Our customers build radio-controlled cars and aircraft and need a standard-size position servo: the small powered unit that swings a steering or control arm.
We mould small plastic parts and assemble by hand, and want to make it ourselves.

1. Volume: 200,000 a year.
2. Mounting: it drops into a frame opening of 41 × 20.5 mm. The end nearest the shaft has a lead relief 9 mm wide and 3 mm deep. Four fixing holes, 4.3 mm and open outward, lie on 49.5 × 10 mm. Allow at most 60 mm over the fixings and 29 mm below the frame's face.
3. Output: a shaft on the long centre line, 10 mm from the middle of the hole pattern toward the lead end. It has the 25-tooth, 5.9 mm spline and takes a 2.6 mm self-tapping arm screw. The spline ends 16.5 mm above the frame; the arm's underside is 3.6 mm lower and must swing clear.
4. Control: pulses of 1 to 2 ms every 20 ms command 180 degrees of travel, held within 1.5 degrees. A linkage that pushes the arm past its travel must not overrun anything inside.
5. Output on 4.8 V: hold 3.2 kg at 10 mm from the shaft for short periods, and turn at 400 degrees per second unloaded.
6. On 6 V: peaks of 0.35 N·m. Lasting load: 0.1 N·m.
7. Supply: 4 to 6 V from the receiver, never above 1.2 A. The lead reaches a receiver 220 mm away and plugs onto three 0.64 mm square pins at 2.54 mm pitch.
8. Mass: 45 g at most, with lead.
9. Environment: −10 to +55 °C, dusty, not wet.
10. Product name readable from above when mounted.
11. Our moulds open in a straight line, without side cores. Assemblers should fit the parts into the case from above or below only.

# The design

**What the shaft must carry**

The 3.2 kg load at 10 mm is 3.2 × 9.81 × 0.010 = 0.314 N·m, on 4.8 V. A motor that manages this gives more on 6 V, so the 6 V stall sizes the teeth, not the 0.35 N·m peak. On a 10 mm arm that stall also becomes a side force at the top of the spline.

**A narrow window for the ratio**

I choose a coreless motor, 15 mm across and 16 mm long: 11,500 rpm, 2.75 mN·m and 0.7 A at stall on 4.8 V. An iron-core motor could give the torque, but the arm feels rotor inertia multiplied by the ratio squared, so a heavier rotor makes it harder to stop on target.

Speed sets the highest ratio: 11,500 × 6 / 400 = 172. Torque sets the lowest. With 2.6 mN·m left after lead and bridge losses, and an estimated 78% through a greased train, it is 0.314 / (0.0026 × 0.78) = 155. Four stages of 49/11, 48/12, 28/8 and 27/10 give 168. The stall is then 0.34 N·m on 4.8 V and 0.43 N·m on 6 V, or 43 N at the arm.

**Folding four stages into 40 mm**

The last wheel is 17.0 mm over its teeth, in a case 19.9 mm wide. That leaves about 0.9 mm of wall beside its clearance, and limits the last step to 2.7. Three stages would need 7.9 from each of the other two: 87 teeth against 11, or 26 mm across at module 0.3. That does not fit.

Four stages in a row fail too. Their centres add up to 9 + 9 + 9 + 11.1 = 38.1 mm, and only 30.2 mm of case lies behind the shaft. So the train passes back and forth between two steel pins, and motor and output stand 20.1 mm apart.

The second gear shares the motor's axis, where the motor pinion is in the way of a pin. A hollow tower covers that pinion and carries a 1.2 mm pin; the gear is a top hat standing over it. The other two compound gears share a 1.5 mm pin. Overlapping wheels are drawn 0.7 mm apart, and 0.25 mm is left with all end play taken up.

**Teeth sized by the stall**

At 0.43 N·m the last mesh carries 430 / 8.1 = 53 N, and the third 430 / 2.7 / 7 = 23 N. Hence modules of 0.5 and 0.6 with faces of 3.4 and 5.3 mm in the slow stages, against 0.3 with 1.2 and 1.7 mm in the fast ones. The last mesh sees 53 / (5.3 × 0.6) = 17 MPa before tooth form and notch. I estimate a root peak of 59 MPa against a yield of 67, still to be tested. At +55 °C acetal yields near 50 MPa, while the winding, 14% up in resistance, still brings 59 / 1.14 = 52. So the last stage needs wider teeth.

The wheels are moulded acetal. They weigh about 3.5 g; brass is six times as dense and would take the servo past 50 g. Only the motor pinion is brass, because it must keep a press fit on a 1 mm shaft, where acetal would creep. It is turned and hobbed.

Acetal grows more than the case. Over 35 K the last stage closes by about 11.1 × 80×10⁻⁶ × 35 = 0.03 mm, which takes 2 × tan 25° × 0.03 = 0.03 mm of its 0.06 mm backlash. Moulding scatter uses some of the rest, so the gears need precision moulds with ground core pins.

**Keeping side load off the sensor**

The potentiometer's shaft could serve as the lower bearing, but then the push rod would load its track. Instead, the output gear runs on a 5.2 mm journal moulded on the deck and in an acetal bush in the roof, both with 0.08 mm play. With 43 N at the spline's end, the bush takes 43 × 16.3 / 9.8 = 72 N, plus about 5 N from the teeth. That is under 5 MPa over 6 × 2.7 mm.

**Reading the true angle**

The potentiometer sits under the deck, directly on the output axis. A geared sensor would put backlash between itself and the arm. Even 0.02 mm of play on the 1.8 mm flats would be 0.02 / 1.2 rad, about one degree, so four beads in the gear's slot grip the flats 0.06 mm tight.

A tab on the gear meets lugs in the roof at 95 degrees each way. The sensor turns 220 degrees, so 15 degrees remain at each end.

The FR4 board carries a microcontroller on 3.3 V and an H-bridge. Its dead band is to be 5 µs of the 1,000 µs span, or 0.9 degrees. As drawn, it cuts every stall to 30%. Not in the model yet: after 3 s of stall it must cut the drive by its supply, to 50% on 4 V, falling evenly to 30% on 6 V, and ahead of each reversal short the motor through the bridge until it has all but stopped.

**A case that opens up and down**

A case split lengthwise would cut every bearing seat in half. Three parts stacked upward keep the seats whole: the middle one has a deck, with gears above and motor, sensor and board below. All three are PA6-GF30, stiff enough to hold the gear centres, drafted 0.6 degrees and moulded without side cores. The lead's notch lies across the lower seam, half in each part, so it needs none either.

The roof must hold both pins upright, but I expect their spacing to scatter by ±0.11 mm between the two mouldings. Two round seats would bind. The thinner pin gets a round seat, and the other a slot with ±0.13 mm of room along the case and 0.01 mm across, where the teeth push. Two loose dowels guide the cover on.

Four 2 × 30 mm thread-forming screws from below close the stack. Lips 0.9 mm high hinder dust at both seams, with gaps at the screw posts, dowels and lead, and round the output wheel. There is also an 8 × 0.3 mm slit in the lower seam at the motor end, with the lip behind it.

**Lead, plug and label**

Three 1.5 mm cores run as a ribbon through a rubber grommet to a bought three-way socket. About 250 mm lies outside the case. Inner wires have slack, so the board lifts out for soldering. A die-cut polyester label lies sunk in the roof.

**Order of assembly and service**

1. From below, fit the sensor and its clamp screw, then the motor with its pinion, which passes through the 4.5 mm pilot hole.
2. From above, fit the motor screws, both pins, the first and second gears, the output gear, the third gear and the bush. Grease as you go.
3. Fit the top cover and label.
4. Solder the wires, then fit board, grommet, bottom cover and screws from below.
5. On the rig, the servo finds its stops and stores neutral.

The same screws hold both covers, so opening the bottom also frees the top.

**Check against the brief**

- *Volume:* 800 a day over 250 days; mould cycles and line rate to be tested.
- *Mounting:* met for the case. The body is 40.4 × 19.9 mm (limit 41 × 20.5), with 54.4 mm over the ears (60) and 26.3 mm below the frame (29). The grommet stands out 2.6 mm in the 3 mm relief; bending the lead down through it is to be tested. With the ribbon bent down beside it that makes 4.1 mm, a miss: the case must go in tilted or the boot be shorter.
- *Output:* met. The shaft is 10.0 mm from the pattern's middle; its 25-tooth, 5.9 mm spline ends at 42.8 − 26.3 = 16.5 mm, with a 2.15 mm pilot hole for the arm screw; the arm clears the roof's boss by 0.55 mm, or 0.4 mm with the shaft pushed down.
- *Angle:* 0.9 degrees of dead band against 1.5; to be tested, as is the controller's program. I expect free, frictionless loads above about 1 kg·cm² to hunt by 2 degrees, a miss for those loads. Before release, the controller must brake the motor earlier as the arm nears its target or, if the gears' play defeats that, the shaft needs a light friction ring and the motor a slightly faster winding of the same stall torque. Either way has to be worked out and tested on such loads; with the present winding, a drag of only 0.34 × 10 / 410 = 0.008 N·m from the ring would use up the whole speed margin.
- *Overrun:* met for the sensor's travel; the strength of tab and lugs is to be tested.
- *3.2 kg at 10 mm:* 0.34 N·m calculated against 0.314. It needs 72% train efficiency; to be tested. At +55 °C only 0.34 / 1.14 = 0.30 N·m is left, a miss. Speed bars a higher ratio, so the motor needs more stall torque.
- *Speed:* 410 degrees per second by ratio; grease drag may use up that margin. To be tested; if it does, the motor also needs a faster winding.
- *Peak on 6 V:* 0.43 N·m calculated against 0.35; tooth strength to be tested, also at −10 °C, where the cold winding can add about an eighth. For a full stall at +55 °C the last stage needs wider teeth.
- *Lasting load:* missed on 4 V as drawn; motor heat to be tested. The stall cut to 30% at every voltage leaves 0.3 × 0.34 = 0.10 N·m on 4.8 V, with no margin, and about 0.085 N·m on 4 V, too little. So the cut must follow the supply: 0.5 × 0.34 × 4 / 4.8 = 0.14 N·m on 4 V and 0.3 × 0.43 = 0.13 N·m on 6 V, which leaves room for a warm winding. Heat goes with the square of the voltage, so 0.5 × 4² = 8 on 4 V stays below the 0.3 × 6² = 10.8 on 6 V.
- *Current:* met at a stall by calculation, missed on reversals as drawn. A stall draws up to 0.7 × 6 / 4.8 = 0.88 A, about 1.0 A with the winding at −10 °C, but a plain reversal at full speed would briefly draw nearly twice that. That is why the controller must short the motor first. Even with a tenth of full speed left, the supply then feeds 1.0 × 1.1 = 1.1 A against 1.2. Reversals are a little slower for it, and their current is to be measured. A motor with more stall torque draws more, so these sums must be done again for it.
- *Lead:* about 250 mm against 220, with a socket for 0.64 mm pins at 2.54 mm pitch; met. Its resistance to a pull is to be tested.
- *Mass:* about 38 g against 45; met.
- *Temperature and dust:* to be tested.
- *Name from above:* missed as yet. The label has its place in the roof, but the brief gives no name; the buyer has to settle it before the print can be laid out.
- *Straight moulds:* met for the plastic parts. The rubber grommet needs a separate flat core between its mould halves, a miss; the buyer has to say whether it may be bought in.
- *Fitting from above and below:* met; each part enters the case straight up or down.

The model has neither a cure for the hunting nor the label's print: the earlier braking near the target is still to be worked out, the winding is the present one, there is no friction ring, and the label is blank.

The weak spots stay open. There is no slip clutch, so a blow on the arm can strip teeth: either the buyer's linkage gets a servo saver, which I have to ask, or the train a clutch. Repeated stalls work the last stage close to yield, one more reason for wider teeth. Without power the arm has about 2 degrees of play, and a load that changes sides finds it under power too, more than the 1.5 degrees allowed. A light friction ring can't hold such a load, so less backlash has to be worked out.

design.py (build123d, millimetres) builds the pieces and their assembly, and ends with product, the parts list, where each made piece names the folder of its shop programs. Its other words: bodies: what moves as one, the first standing still; joins: how the copies of a body hold; joints: a tree, each at 0 in the pose drawn; couples: gears, screws, belts and cables; cables: drawn only; order: each copy with the way it comes from, and how far; show: about six seconds of the product at work; yearly: how many are made in a year; spec: the ratings, loads, sizes and flows of such a product; drives: what moves each axis; tools: tool points with their payload. Part 1 of 2:

FILE: design.py
"""Standard-size analog RC servo: three-part case, four spur stages, coreless motor, potentiometer and control board."""

import math

from build123d import *


# Case, in the product's frame: x toward the shaft end, z = 0 under the bottom cover
CASE_L, CASE_W, CORNER_R = 40.4, 19.9, 1.0
LOW_SEAM, TOP_SEAM, LEDGE, ROOF = 5.8, 25.8, 34.6, 37.0
DRAFT = 0.6
SEAM_BREAK = 0.15
WALL, TOP_WALL, BOTTOM_WALL = 1.2, 1.0, 1.7
LIP_T, TOP_LIP_T, LIP_H, LIP_PLAY = 0.8, 0.8, 0.9, 0.12  # dust lips at both seams
RIB_T, RIB_ROOT, SMALL_BOSS_D = 1.0, 1.1, 3.6
SLIDE_FIT = 0.12  # a can or cup between its guide ribs
CRUSH_RIB_D, CRUSH = 0.5, 0.1  # crush ribs, and their interference on the sensor's cup
LEAD_IN, EDGE_BREAK, INSIDE_R, SHAFT_CLEARANCE = 0.3, 0.1, 0.3, 0.45
SEAM_SLIT = (8.0, 0.3)

# Fits of the gear train, on the diameter. Ground core pins form them, and are sized on the first shots
PIN_PLAY, JOURNAL_PLAY = 0.05, 0.08  # a gear on its pin; the output gear on the deck's journal and in its bush
PIN_PRESS, PUSH_FIT = 0.012, 0.01  # a pin in the deck; a pin or the bush in the top cover
PIN_SLOT, DOWEL_PLAY = 0.25, 0.3  # the centre pin's room along its slot in the top cover; a dowel in its socket
PILOT_FIT = 0.03  # the pilots of motor and sensor
KEY_PLAY, KEY_CRUSH = 0.2, 0.06  # the sensor's flats: clear of the slot in the output gear, tight between its beads

# Case screws
SCREW_X, SCREW_Y = 17.8, 7.6
SCREW_D, SCREW_L, SCREW_THREAD, SCREW_PITCH = 2.0, 30.0, 8.0, 0.6
SCREW_HEAD_D, SCREW_HEAD_H = 3.5, 1.3
SCREW_SEAT, POCKET_R = 1.5, 2.0
POST_D, SCREW_HOLE, PILOT_D, PILOT_END = 4.2, 2.2, 1.6, 33.2
WAIST_Z, LIP_GAP_D = (LOW_SEAM + TOP_SEAM) / 2, POST_D + 0.4
CORNERS = [(i * SCREW_X, j * SCREW_Y) for i in (-1, 1) for j in (-1, 1)]

# Bottom cover
FLOOR_T = 1.2
BEVEL_IN, BEVEL_H = 0.9, 2.5

# Top cover
SIDE_TOP = 36.5
SIDE_RAMP = (-12.3, -0.9, 15.8, 18.8)  # x where the side walls leave the ledge, level out, fall again and end
SIDE_BLENDS = (12.0, 15.0, 3.0)  # radii at the first three of these bends
HUMP_FOOT, HUMP_TOP = (-16.3, 19.6, 18.3), (-14.1, 17.5, 18.0)  # from x, to x, width
EDGE_R = 0.25
CEILING, LOW_CEILING = 35.6, 33.4
LABEL_BAY, LABEL_DEPTH = (-13.3, -2.5, 16.4), 0.5
LABEL_X, LABEL_SIZE, LABEL_R, LABEL_T = -8.2, (9.7, 16.0), 0.5, 0.15
GROOVE_X, GROOVE_W, GROOVE_DEPTH = -0.6, 0.8, 0.4
PAD_D, PAD_H = 4.0, 0.4
BOSS_D, BOSS_TOP_D, BOSS_H, BOSS_BLEND = 12.8, 10.9, 1.3, 0.6
BOSS_STEP_D, BOSS_STEP_H = 10.0, 0.35

# Ears: standard servo pattern, four holes on 49.5 x 10
EAR_SPAN, EAR_Z, EAR_T = 54.4, 26.3, 2.5
EAR_ROOT_W, EAR_TIP_W, EAR_R = 18.2, 17.4, 0.9
EAR_PATTERN, EAR_HOLE, EAR_SLOT = (49.5, 10.0), 4.3, 2.6
EAR_JAW_R, EAR_EDGE_R = 0.3, 0.2
EAR_HOLES = [(i * EAR_PATTERN[0] / 2, j * EAR_PATTERN[1] / 2) for i in (-1, 1) for j in (-1, 1)]

# Gear train as (module, pinion teeth, wheel teeth, pinion's shift, pressure angle, thinning of each tooth), 168 : 1 in all
STAGE_1, STAGE_2 = (0.3, 11, 49, 0.45, 20, 0.025), (0.3, 12, 48, 0.45, 20, 0.025)
# The slow stages' backlash is a tenth of their module, as the acetal wheels grow more with heat than the case
STAGE_3, STAGE_4 = (0.5, 8, 28, 0.3, 25, 0.025), (0.6, 10, 27, 0.3, 25, 0.03)
PINION_ADDENDUM, WHEEL_ADDENDUM, ROOT_CLEARANCE = 0.9, 1.0, 0.25  # in modules
GREASE = "lithium grease for plastics, NLGI 2, 0.3 g"


def centres(stage):
    return stage[0] * (stage[1] + stage[2]) / 2


def ratio(stage):
    return stage[2] / stage[1]


def pinion_tip_d(stage):
    return stage[0] * (stage[1] + 2 * (PINION_ADDENDUM + stage[3]))


def wheel_tip_d(stage):
    return stage[0] * (stage[2] + 2 * (WHEEL_ADDENDUM - stage[3]))


# Axes
X_OUT = CASE_L / 2 - 10.2
X_MID = X_OUT - centres(STAGE_4)
X_MOTOR = X_MID - centres(STAGE_1)
TRAVEL, STOP_ANGLE = 90, 95

# Deck and gear stack
DECK, DECK_T = 20.0, 1.5
UNDER_DECK = DECK - DECK_T
END_PLAY, WHEEL_GAP = 0.15, 0.7  # with all end play taken up, two wheels stay 0.25 apart
GEAR_1_FACE, GEAR_2_FACE, GEAR_3_FACE, OUT_FACE = 1.2, 1.7, 3.4, 5.3
GEAR_1_Z = DECK + 0.35
GEAR_2_Z = GEAR_1_Z + GEAR_1_FACE + WHEEL_GAP
GEAR_3_Z = OUT_Z = GEAR_2_Z + GEAR_2_FACE + WHEEL_GAP
GEAR_TOP = OUT_Z + OUT_FACE + WHEEL_GAP + GEAR_3_FACE
GEAR_1_H, GEAR_2_H, GEAR_3_H = GEAR_3_Z - END_PLAY - GEAR_1_Z, GEAR_TOP - GEAR_2_Z, GEAR_TOP - GEAR_3_Z
HAT_D, HAT_WALL, HAT_HUB_D, HAT_HUB_Z = 9.2, 1.0, 3.2, 4.6
HAT_H = GEAR_2_H - GEAR_3_FACE - WHEEL_GAP
GEAR_3_WEB, GEAR_3_RIM_D, GEAR_3_HUB_D = 1.5, 9.8, 4.0
GEAR_3_HUB_H = GEAR_3_H - 1.0  # the roof's boss reaches down into the dish
GATES, GATE_WELL_D, GATE_WELL_DEPTH, GEAR_1_GATE_R, GEAR_2_GATE_R = 3, 1.8, 0.4, 3.2, 5.2
CENTRE_PIN_D, CENTRE_PIN_L, CENTRE_PIN_Z = 1.5, 20.0, 16.2
TOWER_PIN_D, TOWER_PIN_L, TOWER_PIN_Z = 1.2, 12.0, 23.7
PIN_BOSS_D, ROOF_BOSS_D, PIN_FLOOR_T, PIN_END_GAP, TIP_CLEARANCE = 3.2, 2.8, 1.1, 0.2, 0.15
TOWER_D, TOWER_NECK_D = 6.4, 3.4
TOWER_ROOM_Z, TOWER_TOP = TOWER_PIN_Z - PIN_FLOOR_T, GEAR_2_Z + HAT_HUB_Z - END_PLAY
JOURNAL_D, JOURNAL_FOOT_D, JOURNAL_H = 5.2, 6.4, 3.8
DECK_RIB_H = 1.2
OUT_RELIEF_D, OUT_LIP_GAP = wheel_tip_d(STAGE_4) + 0.6, 8.8

# Two moulded dowels lead the top cover onto the gear pins, which locate it
DOWEL_D, DOWEL_H, DOWEL_Y, DOWEL_FOOT_D, DOWEL_BOSS_D = 1.3, 3.4, 8.0, 2.2, 3.0
DOWELS = [((X_MID + X_MOTOR) / 2, side * DOWEL_Y) for side in (-1, 1)]

# Output gear; spline of the 25-tooth standard servo family, 5.9 across
OUT_TOP = 42.8
OUT_WEB, OUT_RIM_D, OUT_HUB_D, OUT_RIBS = 2.0, 11.4, 7.4, 6
COLLAR_D, SHAFT_D = 7.0, 6.0
SPLINE_D, SPLINE_L, SPLINE_BREAK = 5.9, 3.6, 0.7
SPLINE_TEETH, SPLINE_ROOT_D = 25, 5.4
ARM_SCREW_PILOT, ARM_SCREW_DEPTH = 2.1, 8.0  # for a 2.6 self-tapping arm screw
KEY_DEPTH, KEY_BEAD_X, KEY_BEAD_L = 3.6, 0.8, 2.4
TAB_W, TAB_R, TAB_H = 3.4, 7.0, 3.6
LUG_T, LUG_R, LUG_Z = 2.4, 4.3, 31.6
BUSH_D, BUSH_H, BUSH_Z = 8.6, 3.0, 34.8

# Motor, from its front face
MOTOR_Z, MOTOR_D, MOTOR_L = UNDER_DECK, 15.0, 16.0
MOTOR_PILOT_D, MOTOR_PILOT_H, MOTOR_SHAFT_D = 4.5, 1.5, 1.0
MOTOR_SCREW_D, MOTOR_SCREW_L, MOTOR_SCREW_Y = 1.6, 3.0, 5.0
MOTOR_SCREW_HEAD, MOTOR_SCREW_HOLE, MOTOR_TAP_DEPTH = (3.2, 1.3), 1.85, 2.4
MOTOR_PEG_D, MOTOR_PEG_H = 1.2, 1.0  # in a plain hole on the screws' circle, it clocks the motor
MOTOR_TAG_Y, MOTOR_TAG_L, TAG_T, TAG_W = 4.5, 1.0, 0.3, 1.4
MOTOR_FRONT_T, MOTOR_BACK_T, MOTOR_BACK_BOSS, CUP_D, CUP_T, AIR_GAP = 3.0, 2.0, (5.0, 0.8), 13.0, 0.7, 0.2
SLIP, FLOAT = 0.03, 0.1  # the shafts' play inside motor and potentiometer
PINION_Z, PINION_H, PINION_BORE = MOTOR_Z + 1.6, 2.2, MOTOR_SHAFT_D - 0.015

# Potentiometer, from its front face
POT_D, POT_H, POT_PILOT_D, POT_PILOT_H = 13.0, 5.0, 4.6, 1.0
POT_SHAFT_D, POT_SHAFT_L, POT_FLATS, POT_KEY_L = 3.0, 13.0, 1.8, 4.0
POT_WALL, POT_LUG_X, POT_LUG = 1.2, 5.0, (1.0, 2.0, 0.7)
POT_TAG_X, POT_TAG_PITCH, POT_TAG_L = 3.5, 3.0, 1.5
POT_SCREW_R, POT_SCREW_ANGLE, POT_SCREW_L, POT_SCREW_HEAD = 8.4, 215, 5.0, (6.0, 1.0)
POT_SCREW_AT = (X_OUT + POT_SCREW_R * math.cos(math.radians(POT_SCREW_ANGLE)), POT_SCREW_R * math.sin(math.radians(POT_SCREW_ANGLE)))
POT_BOSS_D, POT_BOSS_END = 4.4, UNDER_DECK - POT_H  # level with the cup's back, so that the screw's head lies flat on both
POT_RIBS, POT_RIB_END = 4, POT_BOSS_END + 0.5

# Control board, from the output axis
BOARD_Z, BOARD_T = 8.2, 0.8
BOARD_X, BOARD_W, BOARD_NOTCH, BOARD_R = (-12.2, 8.7), 16.8, (5.4, 5.2), 1.0
BOARD_LEDGE, BOARD_PROP_W, BOARD_PLAY = 7.2, 1.3, 0.25
LEAD_HOLE, WIRE_HOLE = 0.9, 0.7
LEAD_PADS = [(1.5, -2.4), (1.5, 0.0), (1.5, 2.4)]  # signal, supply, ground
POT_PADS = [(-8.8, -2.2), (-8.8, 0.0), (-8.8, 2.2)]
MOTOR_PADS = [(-8.8, -6.4), (-8.8, 6.4)]

# Lead and grommet
CORE_D, WIRE_D, TIE_D = 1.5, 0.8, 1.1
NOTCH_W, NOTCH_H, NECK_SQUEEZE = 6.6, 3.4, 0.5
FLANGE_W, FLANGE_H, INNER_FLANGE_H, FLANGE_T, BOOT_L = 8.2, 4.6, 5.6, 1.0, 1.6

# Plug: JR servo socket, three ways at 2.54 pitch for 0.64 square pins
PLUG_W, PLUG_L, PLUG_T, PLUG_PITCH = 8.0, 14.0, 2.6, 2.54
PLUG_NOSE, PLUG_WINDOW, PLUG_RELIEF, PLUG_MOUTH = 1.0, (3.2, 8.2), (2.0, 8.2), 0.9
CONTACT_W, CONTACT_L, CONTACT_BOX_L, PLUG_PIN = 1.6, 11.0, 5.5, 0.64
PLUG_AT = Location((2.3, -71.8, 5.8)) * Rot(0, 0, -52) * Rot(-8.5, 0, 0) * Rot(0, -45, 0)

ON_BASE = (Align.CENTER, Align.CENTER, Align.MIN)
HANGING = (Align.CENTER, Align.CENTER, Align.MAX)


def lean(height):
    """How far a drafted wall moves in over that height."""
    return abs(height) * math.tan(math.radians(DRAFT))


TOP_INSET = lean(TOP_SEAM - LOW_SEAM)


def outline(inset=0.0):
    """The plan of the case, set in from its size at the lower seam."""
    with BuildSketch() as plan:
        RectangleRounded(CASE_L - 2 * inset, CASE_W - 2 * inset, max(CORNER_R - inset, 0.6))
    return plan.sketch


def rectangle(x0, x1, width, radius=0.0, y=0.0):
    with BuildSketch() as plan:
        with Locations(((x0 + x1) / 2, y)):
            RectangleRounded(x1 - x0, width, radius) if radius else Rectangle(x1 - x0, width)
    return plan.sketch


def drafted(plan, z0, z1, mode=Mode.ADD, angle=DRAFT, end_r=0.0, lead_in=0.0):
    """A plan at z0, drawn up or down to z1 and narrowing on the way; end_r rounds its edges there, lead_in chamfers them."""
    start = Plane((0, 0, z0), z_dir=(0, 0, z1 - z0))
    with BuildPart() as prism:
        extrude(Pos(0, 0, z0) * plan, abs(z1 - z0), dir=start.z_dir)
        if angle:
            draft([face for face in prism.faces() if abs(face.normal_at().Z) < 0.5], start, angle)
        end = prism.edges().group_by(Axis.Z)[-1 if z1 > z0 else 0]
        if end_r:
            fillet(end, end_r)
        if lead_in:
            chamfer(end, lead_in)
    add(prism.part, mode=mode)


def turned(profile, places=((0, 0),), mode=Mode.ADD):
    """A round feature about an upright axis at each place; the profile is (diameter, z) from one end to the other."""
    for x, y in places:
        with BuildSketch(Plane.XZ) as section:
            Polygon((0, profile[0][1]), *[(d / 2, z) for d, z in profile], (0, profile[-1][1]), align=None)
        revolve((Pos(x, y) * section.sketch).faces(), Axis((x, y, 0), (0, 0, 1)), mode=mode)


def rod(d, z0, z1, mode=Mode.ADD):
    turned([(d, z0), (d, z1)], mode=mode)


def peg(d, z0, z1, places=((0, 0),), mode=Mode.ADD):
    """A drafted boss or cored hole: d across at z0, narrowing toward z1."""
    turned([(d, z0), (d - 2 * lean(z1 - z0), z1)], places, mode)


def spigot(d, z0, z1, places, mode=Mode.ADD):
    """A drafted peg with a lead-in at its tip."""
    tip_d = d - 2 * lean(z1 - z0)
    turned([(d, z0), (tip_d, z1 - math.copysign(LEAD_IN, z1 - z0)), (tip_d - 2 * LEAD_IN, z1)], places, mode)


def seat(d, mouth, floor, places=((0, 0),), tapered=False):
    """A bore with a lead-in at its mouth; one that fits has no draft."""
    step = math.copysign(LEAD_IN, floor - mouth)
    turned([(d + 2 * LEAD_IN, mouth), (d, mouth + step), (d - 2 * tapered * lean(floor - mouth), floor)], places, Mode.SUBTRACT)


def slotted_seat(width, travel, mouth, floor, x):
    """A seat on the centre line, drawn out along it, with a lead-in at its mouth."""
    for across, end, angle in ((width, floor, 0), (width + 2 * LEAD_IN, mouth + math.copysign(LEAD_IN, floor - mouth), 45)):
        with BuildSketch() as plan:
            with Locations((x, 0)):
                SlotCenterToCenter(travel, across)
        drafted(plan.sketch, mouth, end, Mode.SUBTRACT, angle)


def ring_of(count, radius, x=0.0):
    """Places evenly spaced round an axis on the centre line."""
    return [(x + radius * math.cos(2 * math.pi * k / count), radius * math.sin(2 * math.pi * k / count)) for k in range(count)]


def blend_rings(part, *heights):
    """Rounds the ring-shaped inside corners at these heights."""
    fillet([edge for edge in part.edges() if edge.is_closed and any(abs(edge.center().Z - z) < 0.001 for z in heights)], INSIDE_R)


def toothed(stage, teeth, shift, addendum, mate_addendum, phase):
    """An involute spur gear's outline, a tooth centred at the phase angle. Each root is one full round, tangent to both flanks."""
    module, alpha, thinning = stage[0], math.radians(stage[4]), stage[5]
    pitch_r = module * teeth / 2
    base_r, tip_r = pitch_r * math.cos(alpha), pitch_r + module * (addendum + shift)
    root_r = pitch_r - module * (mate_addendum + ROOT_CLEARANCE - shift)
    at_pitch = (math.pi / 2 + 2 * shift * math.tan(alpha) - thinning / module) / teeth

    def roll(r):
        return math.acos(min(base_r / r, 1))

    def half_tooth(r):
        return at_pitch + math.tan(alpha) - alpha - math.tan(roll(r)) + roll(r)

    def flank(r, tooth, side):
        return Vector(r, 0).rotate(Axis.Z, phase + 360 * tooth / teeth + side * math.degrees(half_tooth(r)))

    def bottom(r):
        """The radius down to which a round reaches that leaves the flanks at r."""
        half_gap = math.pi / teeth - half_tooth(r)
        return r * (math.cos(half_gap) - math.sin(half_gap) * math.tan(math.pi / 4 - (half_gap + roll(r)) / 2))

    blend_r = next(r for r in (root_r + k * module / 100 for k in range(100)) if bottom(r) >= root_r)
    foot_r = max(base_r, blend_r)
    edges, radii = [], [foot_r + (tip_r - foot_r) * (k / 6) ** 2 for k in range(7)]
    for k in range(teeth):
        edges += [Edge.make_spline([flank(r, k, side) for r in radii]) for side in (-1, 1)]
        edges.append(Edge.make_line(flank(tip_r, k, -1), flank(tip_r, k, 1)))
        edges.append(Edge.make_three_point_arc(flank(blend_r, k, 1), flank(bottom(blend_r), k + 0.5, 0), flank(blend_r, k + 1, -1)))
        if foot_r > blend_r:
            edges += [Edge.make_line(flank(blend_r, k, side), flank(foot_r, k, side)) for side in (-1, 1)]
    return Face(Wire(edges))


def pinion(stage):
    return toothed(stage, stage[1], stage[3], PINION_ADDENDUM, WHEEL_ADDENDUM, 0)


def wheel(stage, facing):
    """The stage's wheel, with a gap toward its pinion."""
    return toothed(stage, stage[2], -stage[3], WHEEL_ADDENDUM, PINION_ADDENDUM, facing + 180 / stage[2])


def teeth_between(gear, z0, z1):
    extrude(Pos(0, 0, z0) * gear, z1 - z0, dir=(0, 0, 1))


def running_bore(pin_d, z0, z1):
    """A gear's bore, with a lead-in at the end that goes over the pin."""
    d = pin_d + PIN_PLAY
    turned([(d + 2 * LEAD_IN, z0), (d, z0 + LEAD_IN), (d, z1 - EDGE_BREAK), (d + 2 * EDGE_BREAK, z1)], mode=Mode.SUBTRACT)


def gate_wells(radius):
    """Dimples in a wheel's underside, clear of its thrust face, in which the gate scars lie sunk."""
    turned([(GATE_WELL_D, 0), (GATE_WELL_D - GATE_WELL_DEPTH, GATE_WELL_DEPTH)], ring_of(GATES, radius), Mode.SUBTRACT)


def grommet_notch():
    """Half of the notch lies on each side of the lower seam; its sides lean out toward the seam."""
    with BuildSketch(Plane.YZ.offset(CASE_L / 2 - BOTTOM_WALL - LIP_PLAY)) as notch:
        with Locations((0, LOW_SEAM)):
            side = [(NOTCH_W / 2 - 0.15, -NOTCH_H / 2), (NOTCH_W / 2, 0), (NOTCH_W / 2 - 0.15, NOTCH_H / 2)]
            Polygon(*side, *[(-y, z) for y, z in reversed(side)], align=None)
    return notch.sketch


def bottom_room():
    """The inside of the bottom cover, round the corner posts and the screw pockets' backs."""
    with BuildPart() as room:
        drafted(outline(BOTTOM_WALL), LOW_SEAM + LIP_H, FLOOR_T, end_r=INSIDE_R)
        peg(POST_D + 0.1, FLOOR_T, LOW_SEAM + LIP_H, CORNERS, Mode.SUBTRACT)
        peg(2 * (POCKET_R + RIB_T), FLOOR_T, SCREW_SEAT + RIB_T, CORNERS, Mode.SUBTRACT)
    return room.part


def make_bottom_cover():
    with BuildPart() as cover:
        edge_z, foot = LOW_SEAM - SEAM_BREAK, lean(LOW_SEAM - SEAM_BREAK - BEVEL_H)
        drafted(outline(), edge_z, LOW_SEAM, angle=45)
        drafted(outline(), edge_z, BEVEL_H)
        loft([Pos(0, 0, BEVEL_H) * outline(foot), outline(foot + BEVEL_IN)], ruled=True)
        # Dust lip between the corner posts
        drafted(outline(BOTTOM_WALL - LIP_T), LOW_SEAM, LOW_SEAM + LIP_H, lead_in=LEAD_IN)
        peg(LIP_GAP_D, LOW_SEAM + LIP_H, LOW_SEAM, CORNERS, Mode.SUBTRACT)
        add(bottom_room(), mode=Mode.SUBTRACT)
        # Open corner pockets for the screw heads
        for x, y in CORNERS:
            with BuildSketch() as pocket:
                with Locations((x + math.copysign(POCKET_R, x), y + math.copysign(POCKET_R, y))):
                    RectangleRounded(4 * POCKET_R, 4 * POCKET_R, POCKET_R - 0.1)
            drafted(pocket.sketch, 0, SCREW_SEAT, Mode.SUBTRACT)
        peg(SCREW_HOLE + 0.1, LOW_SEAM, SCREW_SEAT, CORNERS, Mode.SUBTRACT)
        # Four ribs end just under the board and keep it in its bay
        for x in (X_MID, X_OUT):
            for side in (-1, 1):
                rib = rectangle(x - RIB_ROOT / 2, x + RIB_ROOT / 2, BOARD_PROP_W, y=side * (BOARD_LEDGE + BOARD_PROP_W / 2))
                drafted(rib, FLOOR_T, BOARD_Z - BOARD_PLAY)
        # Lower half of the grommet's notch
        extrude(grommet_notch(), 2 * BOTTOM_WALL, mode=Mode.SUBTRACT)
        drafted(rectangle(CASE_L / 2 - 2, CASE_L / 2, FLANGE_W + 0.4), LOW_SEAM + LIP_H, LOW_SEAM, Mode.SUBTRACT)
    return cover.part


def middle_room():
    """The motor and sensor bays under the deck, with all that stands in them."""
    with BuildPart() as room:
        drafted(outline(WALL), LOW_SEAM, UNDER_DECK, end_r=INSIDE_R)
        drafted(outline(BOTTOM_WALL - LIP_T - LIP_PLAY - 0.02), LOW_SEAM, LOW_SEAM + LIP_H + END_PLAY)
        peg(POST_D + 2 * lean(UNDER_DECK - LOW_SEAM), UNDER_DECK, LOW_SEAM, CORNERS, Mode.SUBTRACT)
        # Bosses under the centre pin and for the potentiometer's screw, flattened where they pass the can and the cup
        guide_r, cup_r = MOTOR_D / 2 + SLIDE_FIT, POT_D / 2 + SLIDE_FIT
        peg(SMALL_BOSS_D, UNDER_DECK, CENTRE_PIN_Z - PIN_FLOOR_T, [(X_MID, 0)], Mode.SUBTRACT)
        peg(POT_BOSS_D, UNDER_DECK, POT_BOSS_END, [POT_SCREW_AT], Mode.SUBTRACT)
        for x, r in ((X_MOTOR, guide_r), (X_OUT, cup_r)):
            peg(2 * (r + lean(POT_H)), POT_BOSS_END, UNDER_DECK, [(x, 0)])
        # Partition and three ribs; the board lies against their ends
        ledge, root = BOARD_Z + BOARD_T, RIB_ROOT / 2
        drafted(rectangle(X_MID - root, X_MID + root, CASE_W), UNDER_DECK, ledge, Mode.SUBTRACT)
        for side in (-1, 1):
            drafted(rectangle(X_OUT - root, X_OUT + root, CASE_W / 2 - BOARD_LEDGE, y=side * (CASE_W / 2 + BOARD_LEDGE) / 2), UNDER_DECK, ledge, Mode.SUBTRACT)
        drafted(rectangle(X_OUT + BOARD_LEDGE, CASE_L / 2, 2 * root), UNDER_DECK, ledge, Mode.SUBTRACT)
        # Ribs that guide the motor's can
        guide_end = MOTOR_Z - MOTOR_L / 2
        for side in (-1, 1):
            drafted(rectangle(X_MOTOR - root, X_MOTOR + root, 2, y=side * (guide_r + 1)), UNDER_DECK, guide_end, Mode.SUBTRACT)
        drafted(rectangle(-CASE_L / 2, X_MOTOR - guide_r, 2 * root), UNDER_DECK, guide_end, Mode.SUBTRACT)
        spigot(MOTOR_PEG_D, UNDER_DECK, UNDER_DECK - MOTOR_PEG_H, [(X_MOTOR - MOTOR_SCREW_Y, 0)], Mode.SUBTRACT)
        # Ribs round the potentiometer, each with a bead that crushes on its cup; the screw's boss is tied to the partition
        for k in range(POT_RIBS):
            drafted(Pos(X_OUT, 0) * Rot(0, 0, k * 360 / POT_RIBS) * rectangle(cup_r, X_OUT - X_MID, RIB_ROOT), UNDER_DECK, POT_RIB_END, Mode.SUBTRACT)
        bead = [(CRUSH_RIB_D, UNDER_DECK), (CRUSH_RIB_D, POT_RIB_END + 2 * LEAD_IN), (CRUSH_RIB_D - LEAD_IN, POT_RIB_END)]
        turned(bead, ring_of(POT_RIBS, (POT_D - CRUSH + CRUSH_RIB_D) / 2, X_OUT), Mode.SUBTRACT)
        drafted(rectangle(X_MID, POT_SCREW_AT[0], RIB_T, y=POT_SCREW_AT[1]), UNDER_DECK, POT_BOSS_END + 1, Mode.SUBTRACT)
    return room.part


def gear_well():
    """The sunk deck inside the upper lip."""
    with BuildPart() as well:
        drafted(outline(TOP_INSET + TOP_WALL + LIP_PLAY + TOP_LIP_T), TOP_SEAM + LIP_H, DECK, end_r=INSIDE_R)
        peg(POST_D + 0.1, DECK, TOP_SEAM + LIP_H, CORNERS, Mode.SUBTRACT)
        peg(DOWEL_FOOT_D, DECK, TOP_SEAM, DOWELS, Mode.SUBTRACT)
        # The lip stops beside and behind the output wheel, and the rim is sunk under it
        drafted(rectangle(X_OUT - OUT_LIP_GAP / 2, X_OUT + OUT_LIP_GAP / 2, CASE_W), TOP_SEAM + LIP_H, TOP_SEAM)
        drafted(rectangle(X_OUT, CASE_L / 2, OUT_LIP_GAP), TOP_SEAM + LIP_H, TOP_SEAM)
        peg(OUT_RELIEF_D, TOP_SEAM + LIP_H, OUT_Z - WHEEL_GAP, [(X_OUT, 0)])
    return well.part


def first_gear_way():
    """The room in which the first gear comes down past the tower."""
    with BuildPart() as room:
        drafted(rectangle(X_MID - wheel_tip_d(STAGE_1) / 2 - TIP_CLEARANCE, X_MID, 2 * TOWER_D), TOWER_TOP, DECK)
    return room.part


def deck_tower():
    """The hollow tower over the motor pinion, open toward the first gear."""
    with BuildPart() as tower:
        peg(TOWER_D, DECK, TOWER_PIN_Z, [(X_MOTOR, 0)])
        peg(TOWER_NECK_D, TOWER_PIN_Z, TOWER_TOP, [(X_MOTOR, 0)])
        add(first_gear_way(), mode=Mode.SUBTRACT)
    return tower.part


def make_middle_case():
    with BuildPart() as case:
        edge_z = LOW_SEAM + SEAM_BREAK
        drafted(outline(), edge_z, LOW_SEAM, angle=45)
        drafted(outline(), edge_z, TOP_SEAM)
        chamfer(case.edges().group_by(Axis.Z)[-1], SEAM_BREAK)
        # Dust lip between the corner posts and the dowels
        drafted(outline(TOP_INSET + TOP_WALL + LIP_PLAY), TOP_SEAM, TOP_SEAM + LIP_H, lead_in=LEAD_IN)
        peg(LIP_GAP_D, TOP_SEAM + LIP_H, TOP_SEAM, CORNERS, Mode.SUBTRACT)
        peg(DOWEL_BOSS_D + 2 * LEAD_IN, TOP_SEAM + LIP_H, TOP_SEAM, DOWELS, Mode.SUBTRACT)
        add(gear_well(), mode=Mode.SUBTRACT)
        spigot(DOWEL_D, TOP_SEAM, TOP_SEAM + DOWEL_H, DOWELS)
        add(middle_room(), mode=Mode.SUBTRACT)
        # Screw ways, cored from both ends
        mouth_d = SCREW_HOLE + 2 * lean(WAIST_Z - LOW_SEAM)
        turned([(mouth_d, LOW_SEAM), (SCREW_HOLE, WAIST_Z), (mouth_d, TOP_SEAM)], CORNERS, Mode.SUBTRACT)
        # Tower, motor pilot and motor screws
        add(deck_tower())
        seat(MOTOR_PILOT_D + PILOT_FIT, MOTOR_Z, DECK, [(X_MOTOR, 0)])
        peg(MOTOR_PILOT_D + PILOT_FIT, DECK, TOWER_ROOM_Z, [(X_MOTOR, 0)], Mode.SUBTRACT)
        seat(TOWER_PIN_D - PIN_PRESS, TOWER_TOP, TOWER_PIN_Z, [(X_MOTOR, 0)])
        peg(MOTOR_SCREW_HOLE, MOTOR_Z, DECK, [(X_MOTOR, side * MOTOR_SCREW_Y) for side in (-1, 1)], Mode.SUBTRACT)
        # Centre pin's seat
        peg(PIN_BOSS_D, DECK, GEAR_1_Z - END_PLAY, [(X_MID, 0)])
        seat(CENTRE_PIN_D - PIN_PRESS, GEAR_1_Z - END_PLAY, CENTRE_PIN_Z, [(X_MID, 0)])
        # Lower journal of the output gear, ribbed to the walls
        shoulder = OUT_Z - END_PLAY
        top = shoulder + JOURNAL_H
        turned([(JOURNAL_FOOT_D, DECK), (JOURNAL_FOOT_D - 2 * lean(shoulder - DECK), shoulder), (JOURNAL_D, shoulder),
                (JOURNAL_D, top - LEAD_IN), (JOURNAL_D - 2 * LEAD_IN, top)], [(X_OUT, 0)])
        drafted(rectangle(X_OUT - RIB_T / 2, X_OUT + RIB_T / 2, CASE_W - 2 * WALL), DECK, DECK + DECK_RIB_H)
        drafted(rectangle(X_OUT, CASE_L / 2 - WALL, RIB_T), DECK, DECK + DECK_RIB_H)
        # Potentiometer's shaft hole, pilot, lug pocket and screw hole
        peg(POT_SHAFT_D + SHAFT_CLEARANCE, UNDER_DECK, top, [(X_OUT, 0)], Mode.SUBTRACT)
        seat(POT_PILOT_D + PILOT_FIT, UNDER_DECK, UNDER_DECK + POT_PILOT_H + END_PLAY, [(X_OUT, 0)])
        lug_x, lug_t = X_OUT + POT_LUG_X, POT_LUG[0] + 2 * SLIDE_FIT
        drafted(rectangle(lug_x - lug_t / 2, lug_x + lug_t / 2, POT_LUG[1] + PILOT_FIT), UNDER_DECK, UNDER_DECK + POT_LUG[2] + END_PLAY, Mode.SUBTRACT)
        seat(PILOT_D + 0.1, POT_BOSS_END, UNDER_DECK - POT_H + POT_SCREW_L + SCREW_PITCH, [POT_SCREW_AT], tapered=True)
        # Upper half of the grommet's notch
        extrude(grommet_notch(), 2 * BOTTOM_WALL, mode=Mode.SUBTRACT)
        # Slit in the seam at the motor end
        drafted(rectangle(-CASE_L / 2 - 1, -CASE_L / 2 + WALL, SEAM_SLIT[0]), LOW_SEAM, LOW_SEAM + SEAM_SLIT[1], Mode.SUBTRACT)
    return case.part


def top_room():
    """The gear chamber, with the posts, pin bosses and stop lugs that hang in it."""
    with BuildPart() as room:
        drafted(outline(TOP_INSET + TOP_WALL), TOP_SEAM, LOW_CEILING, end_r=INSIDE_R)
        foot = rectangle(HUMP_FOOT[0] + 0.5, HUMP_FOOT[1] - 0.9, HUMP_FOOT[2] - 2 * TOP_WALL)
        crown = rectangle(HUMP_TOP[0] + 0.4, HUMP_TOP[1] - 0.6, HUMP_TOP[2] - 2 * TOP_WALL)
        loft([Pos(0, 0, LOW_CEILING) * foot, Pos(0, 0, CEILING) * crown], ruled=True)
        peg(POST_D + 2 * lean(CEILING - TOP_SEAM), CEILING, TOP_SEAM, CORNERS, Mode.SUBTRACT)
        peg(DOWEL_BOSS_D + 2 * lean(CEILING - TOP_SEAM), CEILING, TOP_SEAM, DOWELS, Mode.SUBTRACT)
        peg(OUT_RELIEF_D, TOP_SEAM, OUT_Z + OUT_FACE + WHEEL_GAP, [(X_OUT, 0)])
        peg(PIN_BOSS_D + PIN_SLOT, CEILING, GEAR_3_Z + GEAR_3_HUB_H + END_PLAY, [(X_MID, 0)], Mode.SUBTRACT)
        peg(ROOF_BOSS_D, CEILING, GEAR_TOP + END_PLAY, [(X_MOTOR, 0)], Mode.SUBTRACT)
        # The output gear's tab meets these lugs 5 degrees past each end of travel
        for side in (-1, 1):
            lug = rectangle(LUG_R, CASE_W / 2 + 1, LUG_T, y=side * ((TAB_W + LUG_T) / 2))
            drafted(Pos(X_OUT, 0) * Rot(0, 0, side * STOP_ANGLE) * lug, CEILING, LUG_Z, Mode.SUBTRACT)
    return room.part


def make_top_cover():
    boss_top = ROOF + BOSS_H + BOSS_STEP_H
    with BuildPart() as cover:
        # Walls, their top edge climbing from the ledge at each end
        drafted(outline(TOP_INSET), EAR_Z, SIDE_TOP)
        with BuildSketch(Plane.XZ) as flank:
            Polygon((-CASE_L, EAR_Z), (CASE_L, EAR_Z), (CASE_L, LEDGE), *reversed(list(zip(SIDE_RAMP, (LEDGE, SIDE_TOP, SIDE_TOP, LEDGE)))), (-CASE_L, LEDGE), align=None)
            for x, radius in zip(SIDE_RAMP, SIDE_BLENDS):
                fillet(flank.vertices().filter_by_position(Axis.X, x - 0.01, x + 0.01), radius)
        extrude(amount=CASE_W, both=True, mode=Mode.INTERSECT)
        upper = [face for face in cover.faces() if face.normal_at().Z > 0.5]
        fillet([edge for face in upper for edge in face.edges() if sum(edge in other.edges() for other in upper) == 1], EDGE_R)
        drafted(outline(TOP_INSET), EAR_Z, TOP_SEAM, angle=0)
        chamfer(cover.edges().group_by(Axis.Z)[0], SEAM_BREAK)
        # Bevelled hump
        with BuildPart() as hump:
            loft([Pos(0, 0, LEDGE) * rectangle(*HUMP_FOOT), Pos(0, 0, ROOF) * rectangle(*HUMP_TOP)], ruled=True)
            fillet([edge for edge in hump.edges() if edge.center().Z > LEDGE + 0.1], EDGE_R)
        # Slotted ears
        with BuildPart() as ears:
            with BuildSketch() as plan:
                root, tip = CASE_L / 2 - TOP_INSET, EAR_SPAN / 2
                side = [(-tip, -EAR_TIP_W / 2), (-root + WALL, -EAR_ROOT_W / 2), (root - WALL, -EAR_ROOT_W / 2), (tip, -EAR_TIP_W / 2)]
                Polygon(*side, *[(x, -y) for x, y in reversed(side)], align=None)
                fillet([v for v in plan.vertices() if abs(v.X) > root], EAR_R)
                for x, y in EAR_HOLES:
                    with Locations((x, y)):
                        Circle(EAR_HOLE / 2, mode=Mode.SUBTRACT)
                    with Locations((math.copysign(tip, x), y)):
                        Rectangle(EAR_HOLE, EAR_SLOT, mode=Mode.SUBTRACT)
                fillet([v for v in plan.vertices() if any(abs(abs(v.Y - y) - EAR_SLOT / 2) < 0.01 for _, y in EAR_HOLES)], EAR_JAW_R)
            drafted(plan.sketch, EAR_Z, EAR_Z + EAR_T, angle=1)
            fillet(ears.edges().group_by(Axis.Z)[-1], EAR_EDGE_R)
        # Label bay, cross groove, and the pad over the centre pin
        drafted(rectangle(*LABEL_BAY, 0.3), ROOF, ROOF - LABEL_DEPTH, Mode.SUBTRACT, angle=5)
        with BuildSketch() as groove:
            with Locations((X_MID, 0)):
                Circle(PAD_D / 2 + GROOVE_W)
            split(bisect_by=Plane.YZ.offset(GROOVE_X))
            with Locations((GROOVE_X, 0)):
                Rectangle(GROOVE_W, HUMP_FOOT[2] + 0.2)
        extrude(Pos(0, 0, ROOF) * groove.sketch, -GROOVE_DEPTH, mode=Mode.SUBTRACT)
        turned([(PAD_D, ROOF - LABEL_DEPTH), (PAD_D - 0.1, ROOF + PAD_H - EDGE_R), (PAD_D - 0.1 - 2 * EDGE_R, ROOF + PAD_H)], [(X_MID, 0)])
        # Stepped boss round the shaft
        turned([(BOSS_D, ROOF), (BOSS_TOP_D, ROOF + BOSS_H), (BOSS_STEP_D, ROOF + BOSS_H), (BOSS_STEP_D - 0.2, boss_top)], [(X_OUT, 0)])
        fillet([edge for edge in cover.edges().filter_by(GeomType.CIRCLE) if abs(edge.radius - BOSS_D / 2) < 0.01], BOSS_BLEND)
        add(top_room(), mode=Mode.SUBTRACT)
        # Seats of the bush, the pins and the dowels, and pilot holes for the case screws
        seat(BUSH_D + PUSH_FIT, CEILING, BUSH_Z + BUSH_H, [(X_OUT, 0)])
        peg(SHAFT_D + SHAFT_CLEARANCE, BUSH_Z + BUSH_H, boss_top, [(X_OUT, 0)], Mode.SUBTRACT)
        # The tower pin's round seat places the cover; the centre pin's slot clocks it and bears the teeth's side force
        slotted_seat(CENTRE_PIN_D + PUSH_FIT, PIN_SLOT, GEAR_3_Z + GEAR_3_HUB_H + END_PLAY, CENTRE_PIN_Z + CENTRE_PIN_L + PIN_END_GAP, X_MID)
        seat(TOWER_PIN_D + PUSH_FIT, GEAR_TOP + END_PLAY, TOWER_PIN_Z + TOWER_PIN_L + PIN_END_GAP, [(X_MOTOR, 0)])
        seat(DOWEL_D + DOWEL_PLAY, TOP_SEAM, PILOT_END, DOWELS, tapered=True)
        seat(PILOT_D + 0.05, TOP_SEAM, PILOT_END, CORNERS, tapered=True)
    return cover.part


def make_label():
    with BuildPart() as label:
        with BuildSketch():
            RectangleRounded(*LABEL_SIZE, LABEL_R)
        extrude(amount=LABEL_T)
    return label.part


def make_motor_pinion():
    with BuildPart() as gear:
        teeth_between(pinion(STAGE_1), 0, PINION_H)
        seat(PINION_BORE, 0, PINION_H)
    return gear.part


def make_first_gear():
    """A thin wheel with its pinion on top."""
    with BuildPart() as gear:
        teeth_between(wheel(STAGE_1, 180), 0, GEAR_1_FACE)
        teeth_between(pinion(STAGE_2), GEAR_1_FACE, GEAR_1_H)
        running_bore(CENTRE_PIN_D, 0, GEAR_1_H)
        gate_wells(GEAR_1_GATE_R)
    return gear.part


def make_second_gear():
    """A top hat that stands over the tower and lifts its pinion to the third gear."""
    with BuildPart() as gear:
        teeth_between(wheel(STAGE_2, 0), 0, GEAR_2_FACE)
        peg(HAT_D, GEAR_2_FACE, HAT_H)
        seat(HAT_D - 2 * HAT_WALL, 0, HAT_H - HAT_WALL, tapered=True)
        peg(HAT_HUB_D, HAT_H - HAT_WALL, HAT_HUB_Z)
        blend_rings(gear, GEAR_2_FACE, HAT_H - HAT_WALL)
        teeth_between(pinion(STAGE_3), HAT_H, GEAR_2_H)
        running_bore(TOWER_PIN_D, HAT_HUB_Z, GEAR_2_H)
        gate_wells(GEAR_2_GATE_R)
    return gear.part


def make_third_gear():
    """A dished wheel with its long pinion pointing down."""
    wheel_z = GEAR_3_H - GEAR_3_FACE
    with BuildPart() as gear:
        teeth_between(pinion(STAGE_4), 0, wheel_z)
        teeth_between(wheel(STAGE_3, 180), wheel_z, GEAR_3_H)
        peg(GEAR_3_RIM_D, GEAR_3_H, wheel_z + GEAR_3_WEB, mode=Mode.SUBTRACT)
        peg(GEAR_3_HUB_D, wheel_z + GEAR_3_WEB, GEAR_3_HUB_H)
        blend_rings(gear, wheel_z + GEAR_3_WEB)
        running_bore(CENTRE_PIN_D, 0, GEAR_3_HUB_H)
    return gear.part


def keyed_end(d, flats):
    """A round with two flats."""
    with BuildSketch() as end:
        Circle(d / 2)
        Rectangle(2 * d, flats, mode=Mode.INTERSECT)
    return end.sketch


def make_output_gear():
    height, web_z = OUT_TOP - OUT_Z, OUT_FACE - OUT_WEB
    collar_top, spline_z = BUSH_Z - END_PLAY - OUT_Z, OUT_TOP - OUT_Z - SPLINE_L
    with BuildPart() as gear:
        # Spline, its end broken so that an arm slides on
        with BuildSketch(Plane.XY.offset(spline_z)):
            tooth = [(SPLINE_ROOT_D, -0.4), (SPLINE_D, -0.1), (SPLINE_D, 0.1), (SPLINE_ROOT_D, 0.4)]
            Polygon(*[Vector(d / 2, 0).rotate(Axis.Z, (k + part) * 360 / SPLINE_TEETH) for k in range(SPLINE_TEETH) for d, part in tooth], align=None)
        extrude(amount=SPLINE_L)
        turned([(SHAFT_D, spline_z), (SHAFT_D, height - SPLINE_BREAK), (SHAFT_D - 0.45, height - 0.2), (SHAFT_D - 2 * SPLINE_BREAK, height)], mode=Mode.INTERSECT)
        # Wheel, cored from below and ribbed
        teeth_between(wheel(STAGE_4, 180), 0, OUT_FACE)
        peg(OUT_RIM_D, 0, web_z, mode=Mode.SUBTRACT)
        peg(OUT_HUB_D, web_z, 0)
        blend_rings(gear, web_z)
        for k in range(OUT_RIBS):
            drafted(Rot(0, 0, k * 360 / OUT_RIBS) * rectangle(OUT_HUB_D / 2 - 0.5, OUT_RIM_D / 2 + 0.3, RIB_T), web_z, 0)
        # Collar under the bush, journal and stop tab
        turned([(COLLAR_D, OUT_FACE), (COLLAR_D - 2 * lean(collar_top - OUT_FACE), collar_top), (SHAFT_D, collar_top), (SHAFT_D, spline_z)])
        blend_rings(gear, OUT_FACE)
        drafted(rectangle(0, TAB_R, TAB_W), OUT_FACE, OUT_FACE + TAB_H)
        # Bore for the deck's journal and pilot for the arm screw
        seat(JOURNAL_D + JOURNAL_PLAY, 0, JOURNAL_H)
        seat(ARM_SCREW_PILOT + 0.05, height, height - ARM_SCREW_DEPTH, tapered=True)
        # Slot that guides the potentiometer's flats
        slot_l, slot_w = POT_SHAFT_D + SHAFT_CLEARANCE, POT_FLATS + KEY_PLAY
        slot, mouth = keyed_end(slot_l, slot_w), keyed_end(slot_l + 2 * LEAD_IN, slot_w + 2 * LEAD_IN)
        loft([Pos(0, 0, JOURNAL_H) * mouth, Pos(0, 0, JOURNAL_H + LEAD_IN) * slot], ruled=True, mode=Mode.SUBTRACT)
        extrude(Pos(0, 0, JOURNAL_H) * slot, KEY_DEPTH, mode=Mode.SUBTRACT)
        # Four beads crush on the end of the flats: they turn the shaft without play, and let it lean and slip endwise
        floor, bead_y = JOURNAL_H + KEY_DEPTH, (POT_FLATS - KEY_CRUSH + CRUSH_RIB_D) / 2
        bead = [(CRUSH_RIB_D, floor), (CRUSH_RIB_D, floor - KEY_BEAD_L + 2 * LEAD_IN), (CRUSH_RIB_D - LEAD_IN, floor - KEY_BEAD_L)]
        turned(bead, [(i * KEY_BEAD_X, j * bead_y) for i in (-1, 1) for j in (-1, 1)])
    return gear.part


def make_output_bush():
    """A plain ring, slipped over the shaft and shut in between its collar and the cover's boss."""
    with BuildPart() as bush:
        turned([(BUSH_D, 0), (BUSH_D, BUSH_H - LEAD_IN), (BUSH_D - 2 * LEAD_IN, BUSH_H)])
        seat(SHAFT_D + JOURNAL_PLAY, 0, BUSH_H)
    return bush.part


def make_grommet():
    """Along z from the case's outer face: boot, neck, and an inner flange that presses the board up on its ledges."""
    neck = BOTTOM_WALL + LIP_PLAY
    with BuildPart() as grommet:
        drafted(rectangle(-FLANGE_W / 2, FLANGE_W / 2, FLANGE_H, 0.8), 0, FLANGE_T, angle=0)
        drafted(rectangle(-NOTCH_W / 2 - 0.2, NOTCH_W / 2 + 0.2, NOTCH_H + 0.4, 1.0), FLANGE_T, FLANGE_T + BOOT_L, angle=8)
        drafted(rectangle(-NOTCH_W / 2, NOTCH_W / 2, NOTCH_H + NECK_SQUEEZE, 0.5), 0, -neck, angle=0)
        drafted(rectangle(-FLANGE_W / 2, FLANGE_W / 2, INNER_FLANGE_H, 0.8), -neck, -neck - FLANGE_T, angle=0)
        with BuildSketch():
            SlotCenterToCenter(2 * CORE_D, CORE_D)
        extrude(amount=2 * FLANGE_H, both=True, mode=Mode.SUBTRACT)
    return grommet.part


def board_outline():
    with BuildSketch() as plan:
        add(rectangle(*BOARD_X, BOARD_W))
        for side in (-1, 1):
            add(rectangle(BOARD_NOTCH[0], BOARD_X[1], BOARD_W / 2, y=side * (BOARD_NOTCH[1] + BOARD_W / 4)), mode=Mode.SUBTRACT)
        fillet(plan.vertices(), BOARD_R)
    return plan.sketch


def make_control_board():
    with BuildPart() as board:
        extrude(board_outline(), BOARD_T)
        for pads, d in ((LEAD_PADS, LEAD_HOLE), (POT_PADS + MOTOR_PADS, WIRE_HOLE)):
            with Locations(*pads):
                Cylinder(d / 2, BOARD_T, align=ON_BASE, mode=Mode.SUBTRACT)
    return board.part


def make_motor():
    """Can, fixed magnet and brush cap of the coreless motor."""
    back, (boss_d, boss_h) = -MOTOR_L, MOTOR_BACK_BOSS
    with BuildPart() as motor:
        turned([(boss_d, back - boss_h), (boss_d, back), (MOTOR_D - 2 * LEAD_IN, back), (MOTOR_D, back + LEAD_IN), (MOTOR_D, -LEAD_IN),
                (MOTOR_D - 2 * LEAD_IN, 0), (MOTOR_PILOT_D, 0), (MOTOR_PILOT_D, MOTOR_PILOT_H - EDGE_BREAK),
                (MOTOR_PILOT_D - 2 * EDGE_BREAK, MOTOR_PILOT_H)])
        rod(CUP_D + 2 * AIR_GAP, back + MOTOR_BACK_T, -MOTOR_FRONT_T, Mode.SUBTRACT)
        rod(CUP_D - 2 * (CUP_T + AIR_GAP), back + MOTOR_BACK_T + CUP_T + 2 * AIR_GAP, -MOTOR_FRONT_T)
        rod(MOTOR_SHAFT_D + SLIP, back, MOTOR_PILOT_H, Mode.SUBTRACT)
        with Locations((0, -MOTOR_SCREW_Y), (0, MOTOR_SCREW_Y)):
            Cylinder(MOTOR_SCREW_D / 2, MOTOR_TAP_DEPTH, align=HANGING, mode=Mode.SUBTRACT)
        with Locations((-MOTOR_SCREW_Y, 0)):
            Cylinder((MOTOR_PEG_D + SLIDE_FIT) / 2, MOTOR_TAP_DEPTH, align=HANGING, mode=Mode.SUBTRACT)
        with Locations((0, -MOTOR_TAG_Y, back), (0, MOTOR_TAG_Y, back)):
            Box(TAG_T, TAG_W, MOTOR_TAG_L, align=HANGING)
    return motor.part


def make_motor_rotor():
    """Shaft and cup winding."""
    bottom, rim = -MOTOR_L + MOTOR_BACK_T + AIR_GAP, -MOTOR_FRONT_T - AIR_GAP
    with BuildPart() as rotor:
        rod(CUP_D, bottom, rim)
        rod(CUP_D - 2 * CUP_T, bottom + CUP_T, rim, Mode.SUBTRACT)
        rod(MOTOR_SHAFT_D, -MOTOR_L + FLOAT, PINION_Z + PINION_H - MOTOR_Z)
        chamfer(rotor.edges().group_by(Axis.Z)[-1], EDGE_BREAK)
    return rotor.part

def make_potentiometer():
    """Cup with its pilot, locating lug and three tags."""
    with BuildPart() as pot:
        turned([(POT_D, -POT_H), (POT_D, -LEAD_IN), (POT_D - 2 * LEAD_IN, 0), (POT_PILOT_D, 0), (POT_PILOT_D, POT_PILOT_H)])
        rod(POT_D - 2 * POT_WALL, -POT_H + POT_WALL, -POT_WALL, Mode.SUBTRACT)
        rod(POT_SHAFT_D + SLIP, -POT_WALL, POT_PILOT_H, Mode.SUBTRACT)
        drafted(rectangle(POT_LUG_X - POT_LUG[0] / 2, POT_LUG_X + POT_LUG[0] / 2, POT_LUG[1]), 0, POT_LUG[2], angle=0, lead_in=LEAD_IN)
        with Locations(*[(POT_TAG_X, k * POT_TAG_PITCH, -POT_H) for k in (-1, 0, 1)]):
            Box(TAG_T, TAG_W, POT_TAG_L, align=HANGING)
    return pot.part


def make_potentiometer_shaft():
    """Wiper disc and flatted shaft."""
    key_z, inset = POT_SHAFT_L - POT_KEY_L, POT_WALL + FLOAT
    with BuildPart() as shaft:
        rod(POT_D - 2 * inset, -POT_H + inset, -inset)
        rod(POT_SHAFT_D, -inset, key_z)
        extrude(Pos(0, 0, key_z) * keyed_end(POT_SHAFT_D, POT_FLATS), POT_KEY_L)
        chamfer(shaft.edges().group_by(Axis.Z)[-1], LEAD_IN)
    return shaft.part


def pan_screw(d, length, head_d, head_h, thread=None):
    """A cross-recessed pan head on z = 0; a part-threaded one has its plain shank at the blank's size."""
    with BuildPart() as screw:
        shank = [(d, -length + thread), (0.88 * d, -length + thread + 0.2), (0.88 * d, 0)] if thread else [(d, 0)]
        turned([(0.7 * d, -length), (d, -length + 0.3 * d), *shank, (head_d, 0), (head_d, head_h)])
        fillet(screw.edges().group_by(Axis.Z)[-1], 0.6 * head_h)
        for turn in (0, 90):
            with BuildSketch(Plane.XZ.rotated((0, 0, turn))):
                Polygon((-0.5 * d, head_h), (-0.15 * d, 0.15 * head_h), (0.15 * d, 0.15 * head_h), (0.5 * d, head_h), align=None)
            extrude(amount=0.11 * d, both=True, mode=Mode.SUBTRACT)
    return screw.part


def make_case_screw():
    return pan_screw(SCREW_D, SCREW_L, SCREW_HEAD_D, SCREW_HEAD_H, SCREW_THREAD)


def make_motor_screw():
    return pan_screw(MOTOR_SCREW_D, MOTOR_SCREW_L, *MOTOR_SCREW_HEAD)


def make_clamp_screw():
    return pan_screw(SCREW_D, POT_SCREW_L, *POT_SCREW_HEAD)


def dowel(d, length):
    with BuildPart() as pin:
        Cylinder(d / 2, length, align=ON_BASE)
        chamfer(pin.edges().filter_by(GeomType.CIRCLE), d / 10)
    return pin.part


def make_centre_pin():
    return dowel(CENTRE_PIN_D, CENTRE_PIN_L)


def make_tower_pin():
    return dowel(TOWER_PIN_D, TOWER_PIN_L)


def make_plug_housing():
    """Mouth at y = 0, the lead enters at y = PLUG_L."""
    with BuildPart() as plug:
        Box(PLUG_W, PLUG_L, PLUG_T, align=(Align.CENTER, Align.MIN, Align.CENTER))
        # Grip relief on the underside
        with Locations((0, sum(PLUG_RELIEF) / 2, -PLUG_T / 2)):
            Box(PLUG_W, PLUG_RELIEF[1] - PLUG_RELIEF[0], 0.2, align=ON_BASE, mode=Mode.SUBTRACT)
        # Window in which the three latches lie
        with Locations((0, sum(PLUG_WINDOW) / 2, PLUG_T / 2)):
            Box(PLUG_W, PLUG_WINDOW[1] - PLUG_WINDOW[0], 0.3, align=HANGING, mode=Mode.SUBTRACT)
        for k in (-1, 0, 1):
            with Locations((k * PLUG_PITCH, PLUG_NOSE, 0)):
                Box(CONTACT_W + 0.1, PLUG_L, CONTACT_W + 0.1, align=(Align.CENTER, Align.MIN, Align.CENTER), mode=Mode.SUBTRACT)
            with Locations((k * PLUG_PITCH, PLUG_WINDOW[0], PLUG_T / 2)):
                Box(CONTACT_W, 2.5, PLUG_T / 2, align=(Align.CENTER, Align.MIN, Align.MAX), mode=Mode.SUBTRACT)
            with Locations((k * PLUG_PITCH, PLUG_NOSE + CONTACT_BOX_L + 0.05, CONTACT_W / 2 + 0.05)):
                Box(1.0, 0.8, 0.4, align=(Align.CENTER, Align.MIN, Align.MAX))
            mouth = Plane.XZ.shift_origin((k * PLUG_PITCH, 0, 0))
            with BuildSketch(mouth):
                Rectangle(2 * PLUG_MOUTH, 2 * PLUG_MOUTH)
            with BuildSketch(mouth.offset(-0.6)):
                Rectangle(PLUG_MOUTH, PLUG_MOUTH)
            with BuildSketch(mouth.offset(-PLUG_NOSE)):
                Rectangle(PLUG_MOUTH, PLUG_MOUTH)
            loft(ruled=True, mode=Mode.SUBTRACT)
    return plug.part


def make_plug_contact():
    """A box socket with an open crimp barrel behind it."""
    with BuildPart() as contact:
        along = (Align.CENTER, Align.MIN, Align.CENTER)
        Box(CONTACT_W, CONTACT_L, CONTACT_W, align=along)
        Box(CONTACT_W - 0.4, CONTACT_L, PLUG_PIN, align=along, mode=Mode.SUBTRACT)
        with Locations((0, CONTACT_BOX_L, 0)):
            Box(CONTACT_W, CONTACT_L, CONTACT_W, align=(Align.CENTER, Align.MIN, Align.MIN), mode=Mode.SUBTRACT)
    return contact.part


if __name__ == "__main__":
    case_screw, motor_screw, plug_contact = make_case_screw(), make_motor_screw(), make_plug_contact()
    assembly = Compound(children=[
        Location((0, 0, 0)) * make_middle_case(),  # Middle case-1
        Location((0, 0, 0)) * make_top_cover(),  # Top cover-1
        Location((0, 0, 0)) * make_bottom_cover(),  # Bottom cover-1
        *[Location((x, y, SCREW_SEAT), (180, 0, 0)) * case_screw for x, y in CORNERS],  # Case screw
        Location((LABEL_X, 0, ROOF - LABEL_DEPTH)) * make_label(),  # Label-1
        Location((X_MOTOR, 0, MOTOR_Z)) * make_motor(),  # Motor-1
        Location((X_MOTOR, 0, MOTOR_Z)) * make_motor_rotor(),  # Motor rotor-1
        Location((X_MOTOR, 0, PINION_Z)) * make_motor_pinion(),  # Motor pinion-1
        *[Location((X_MOTOR, side * MOTOR_SCREW_Y, DECK)) * motor_screw for side in (-1, 1)],  # Motor screw
        Location((X_MID, 0, CENTRE_PIN_Z)) * make_centre_pin(),  # Centre pin-1
        Location((X_MOTOR, 0, TOWER_PIN_Z)) * make_tower_pin(),  # Tower pin-1
        Location((X_MID, 0, GEAR_1_Z)) * make_first_gear(),  # First gear-1
        Location((X_MOTOR, 0, GEAR_2_Z)) * make_second_gear(),  # Second gear-1
        Location((X_MID, 0, GEAR_3_Z)) * make_third_gear(),  # Third gear-1
        Location((X_OUT, 0, OUT_Z)) * make_output_gear(),  # Output gear-1
        Location((X_OUT, 0, BUSH_Z)) * make_output_bush(),  # Output bush-1
        Location((X_OUT, 0, UNDER_DECK)) * make_potentiometer(),  # Potentiometer-1
        Location((X_OUT, 0, UNDER_DECK)) * make_potentiometer_shaft(),  # Potentiometer shaft-1
        Location((*POT_SCREW_AT, UNDER_DECK - POT_H), (180, 0, 0)) * make_clamp_screw(),  # Clamp screw-1
        Location((X_OUT, 0, BOARD_Z)) * make_control_board(),  # Control board-1
        Location(Plane.YZ.offset(CASE_L / 2)) * Pos(0, LOW_SEAM) * make_grommet(),  # Grommet-1
        PLUG_AT * make_plug_housing(),  # Plug housing-1
        *[PLUG_AT * Pos(k * PLUG_PITCH, PLUG_NOSE) * plug_contact for k in (-1, 0, 1)],  # Plug contact
    ])
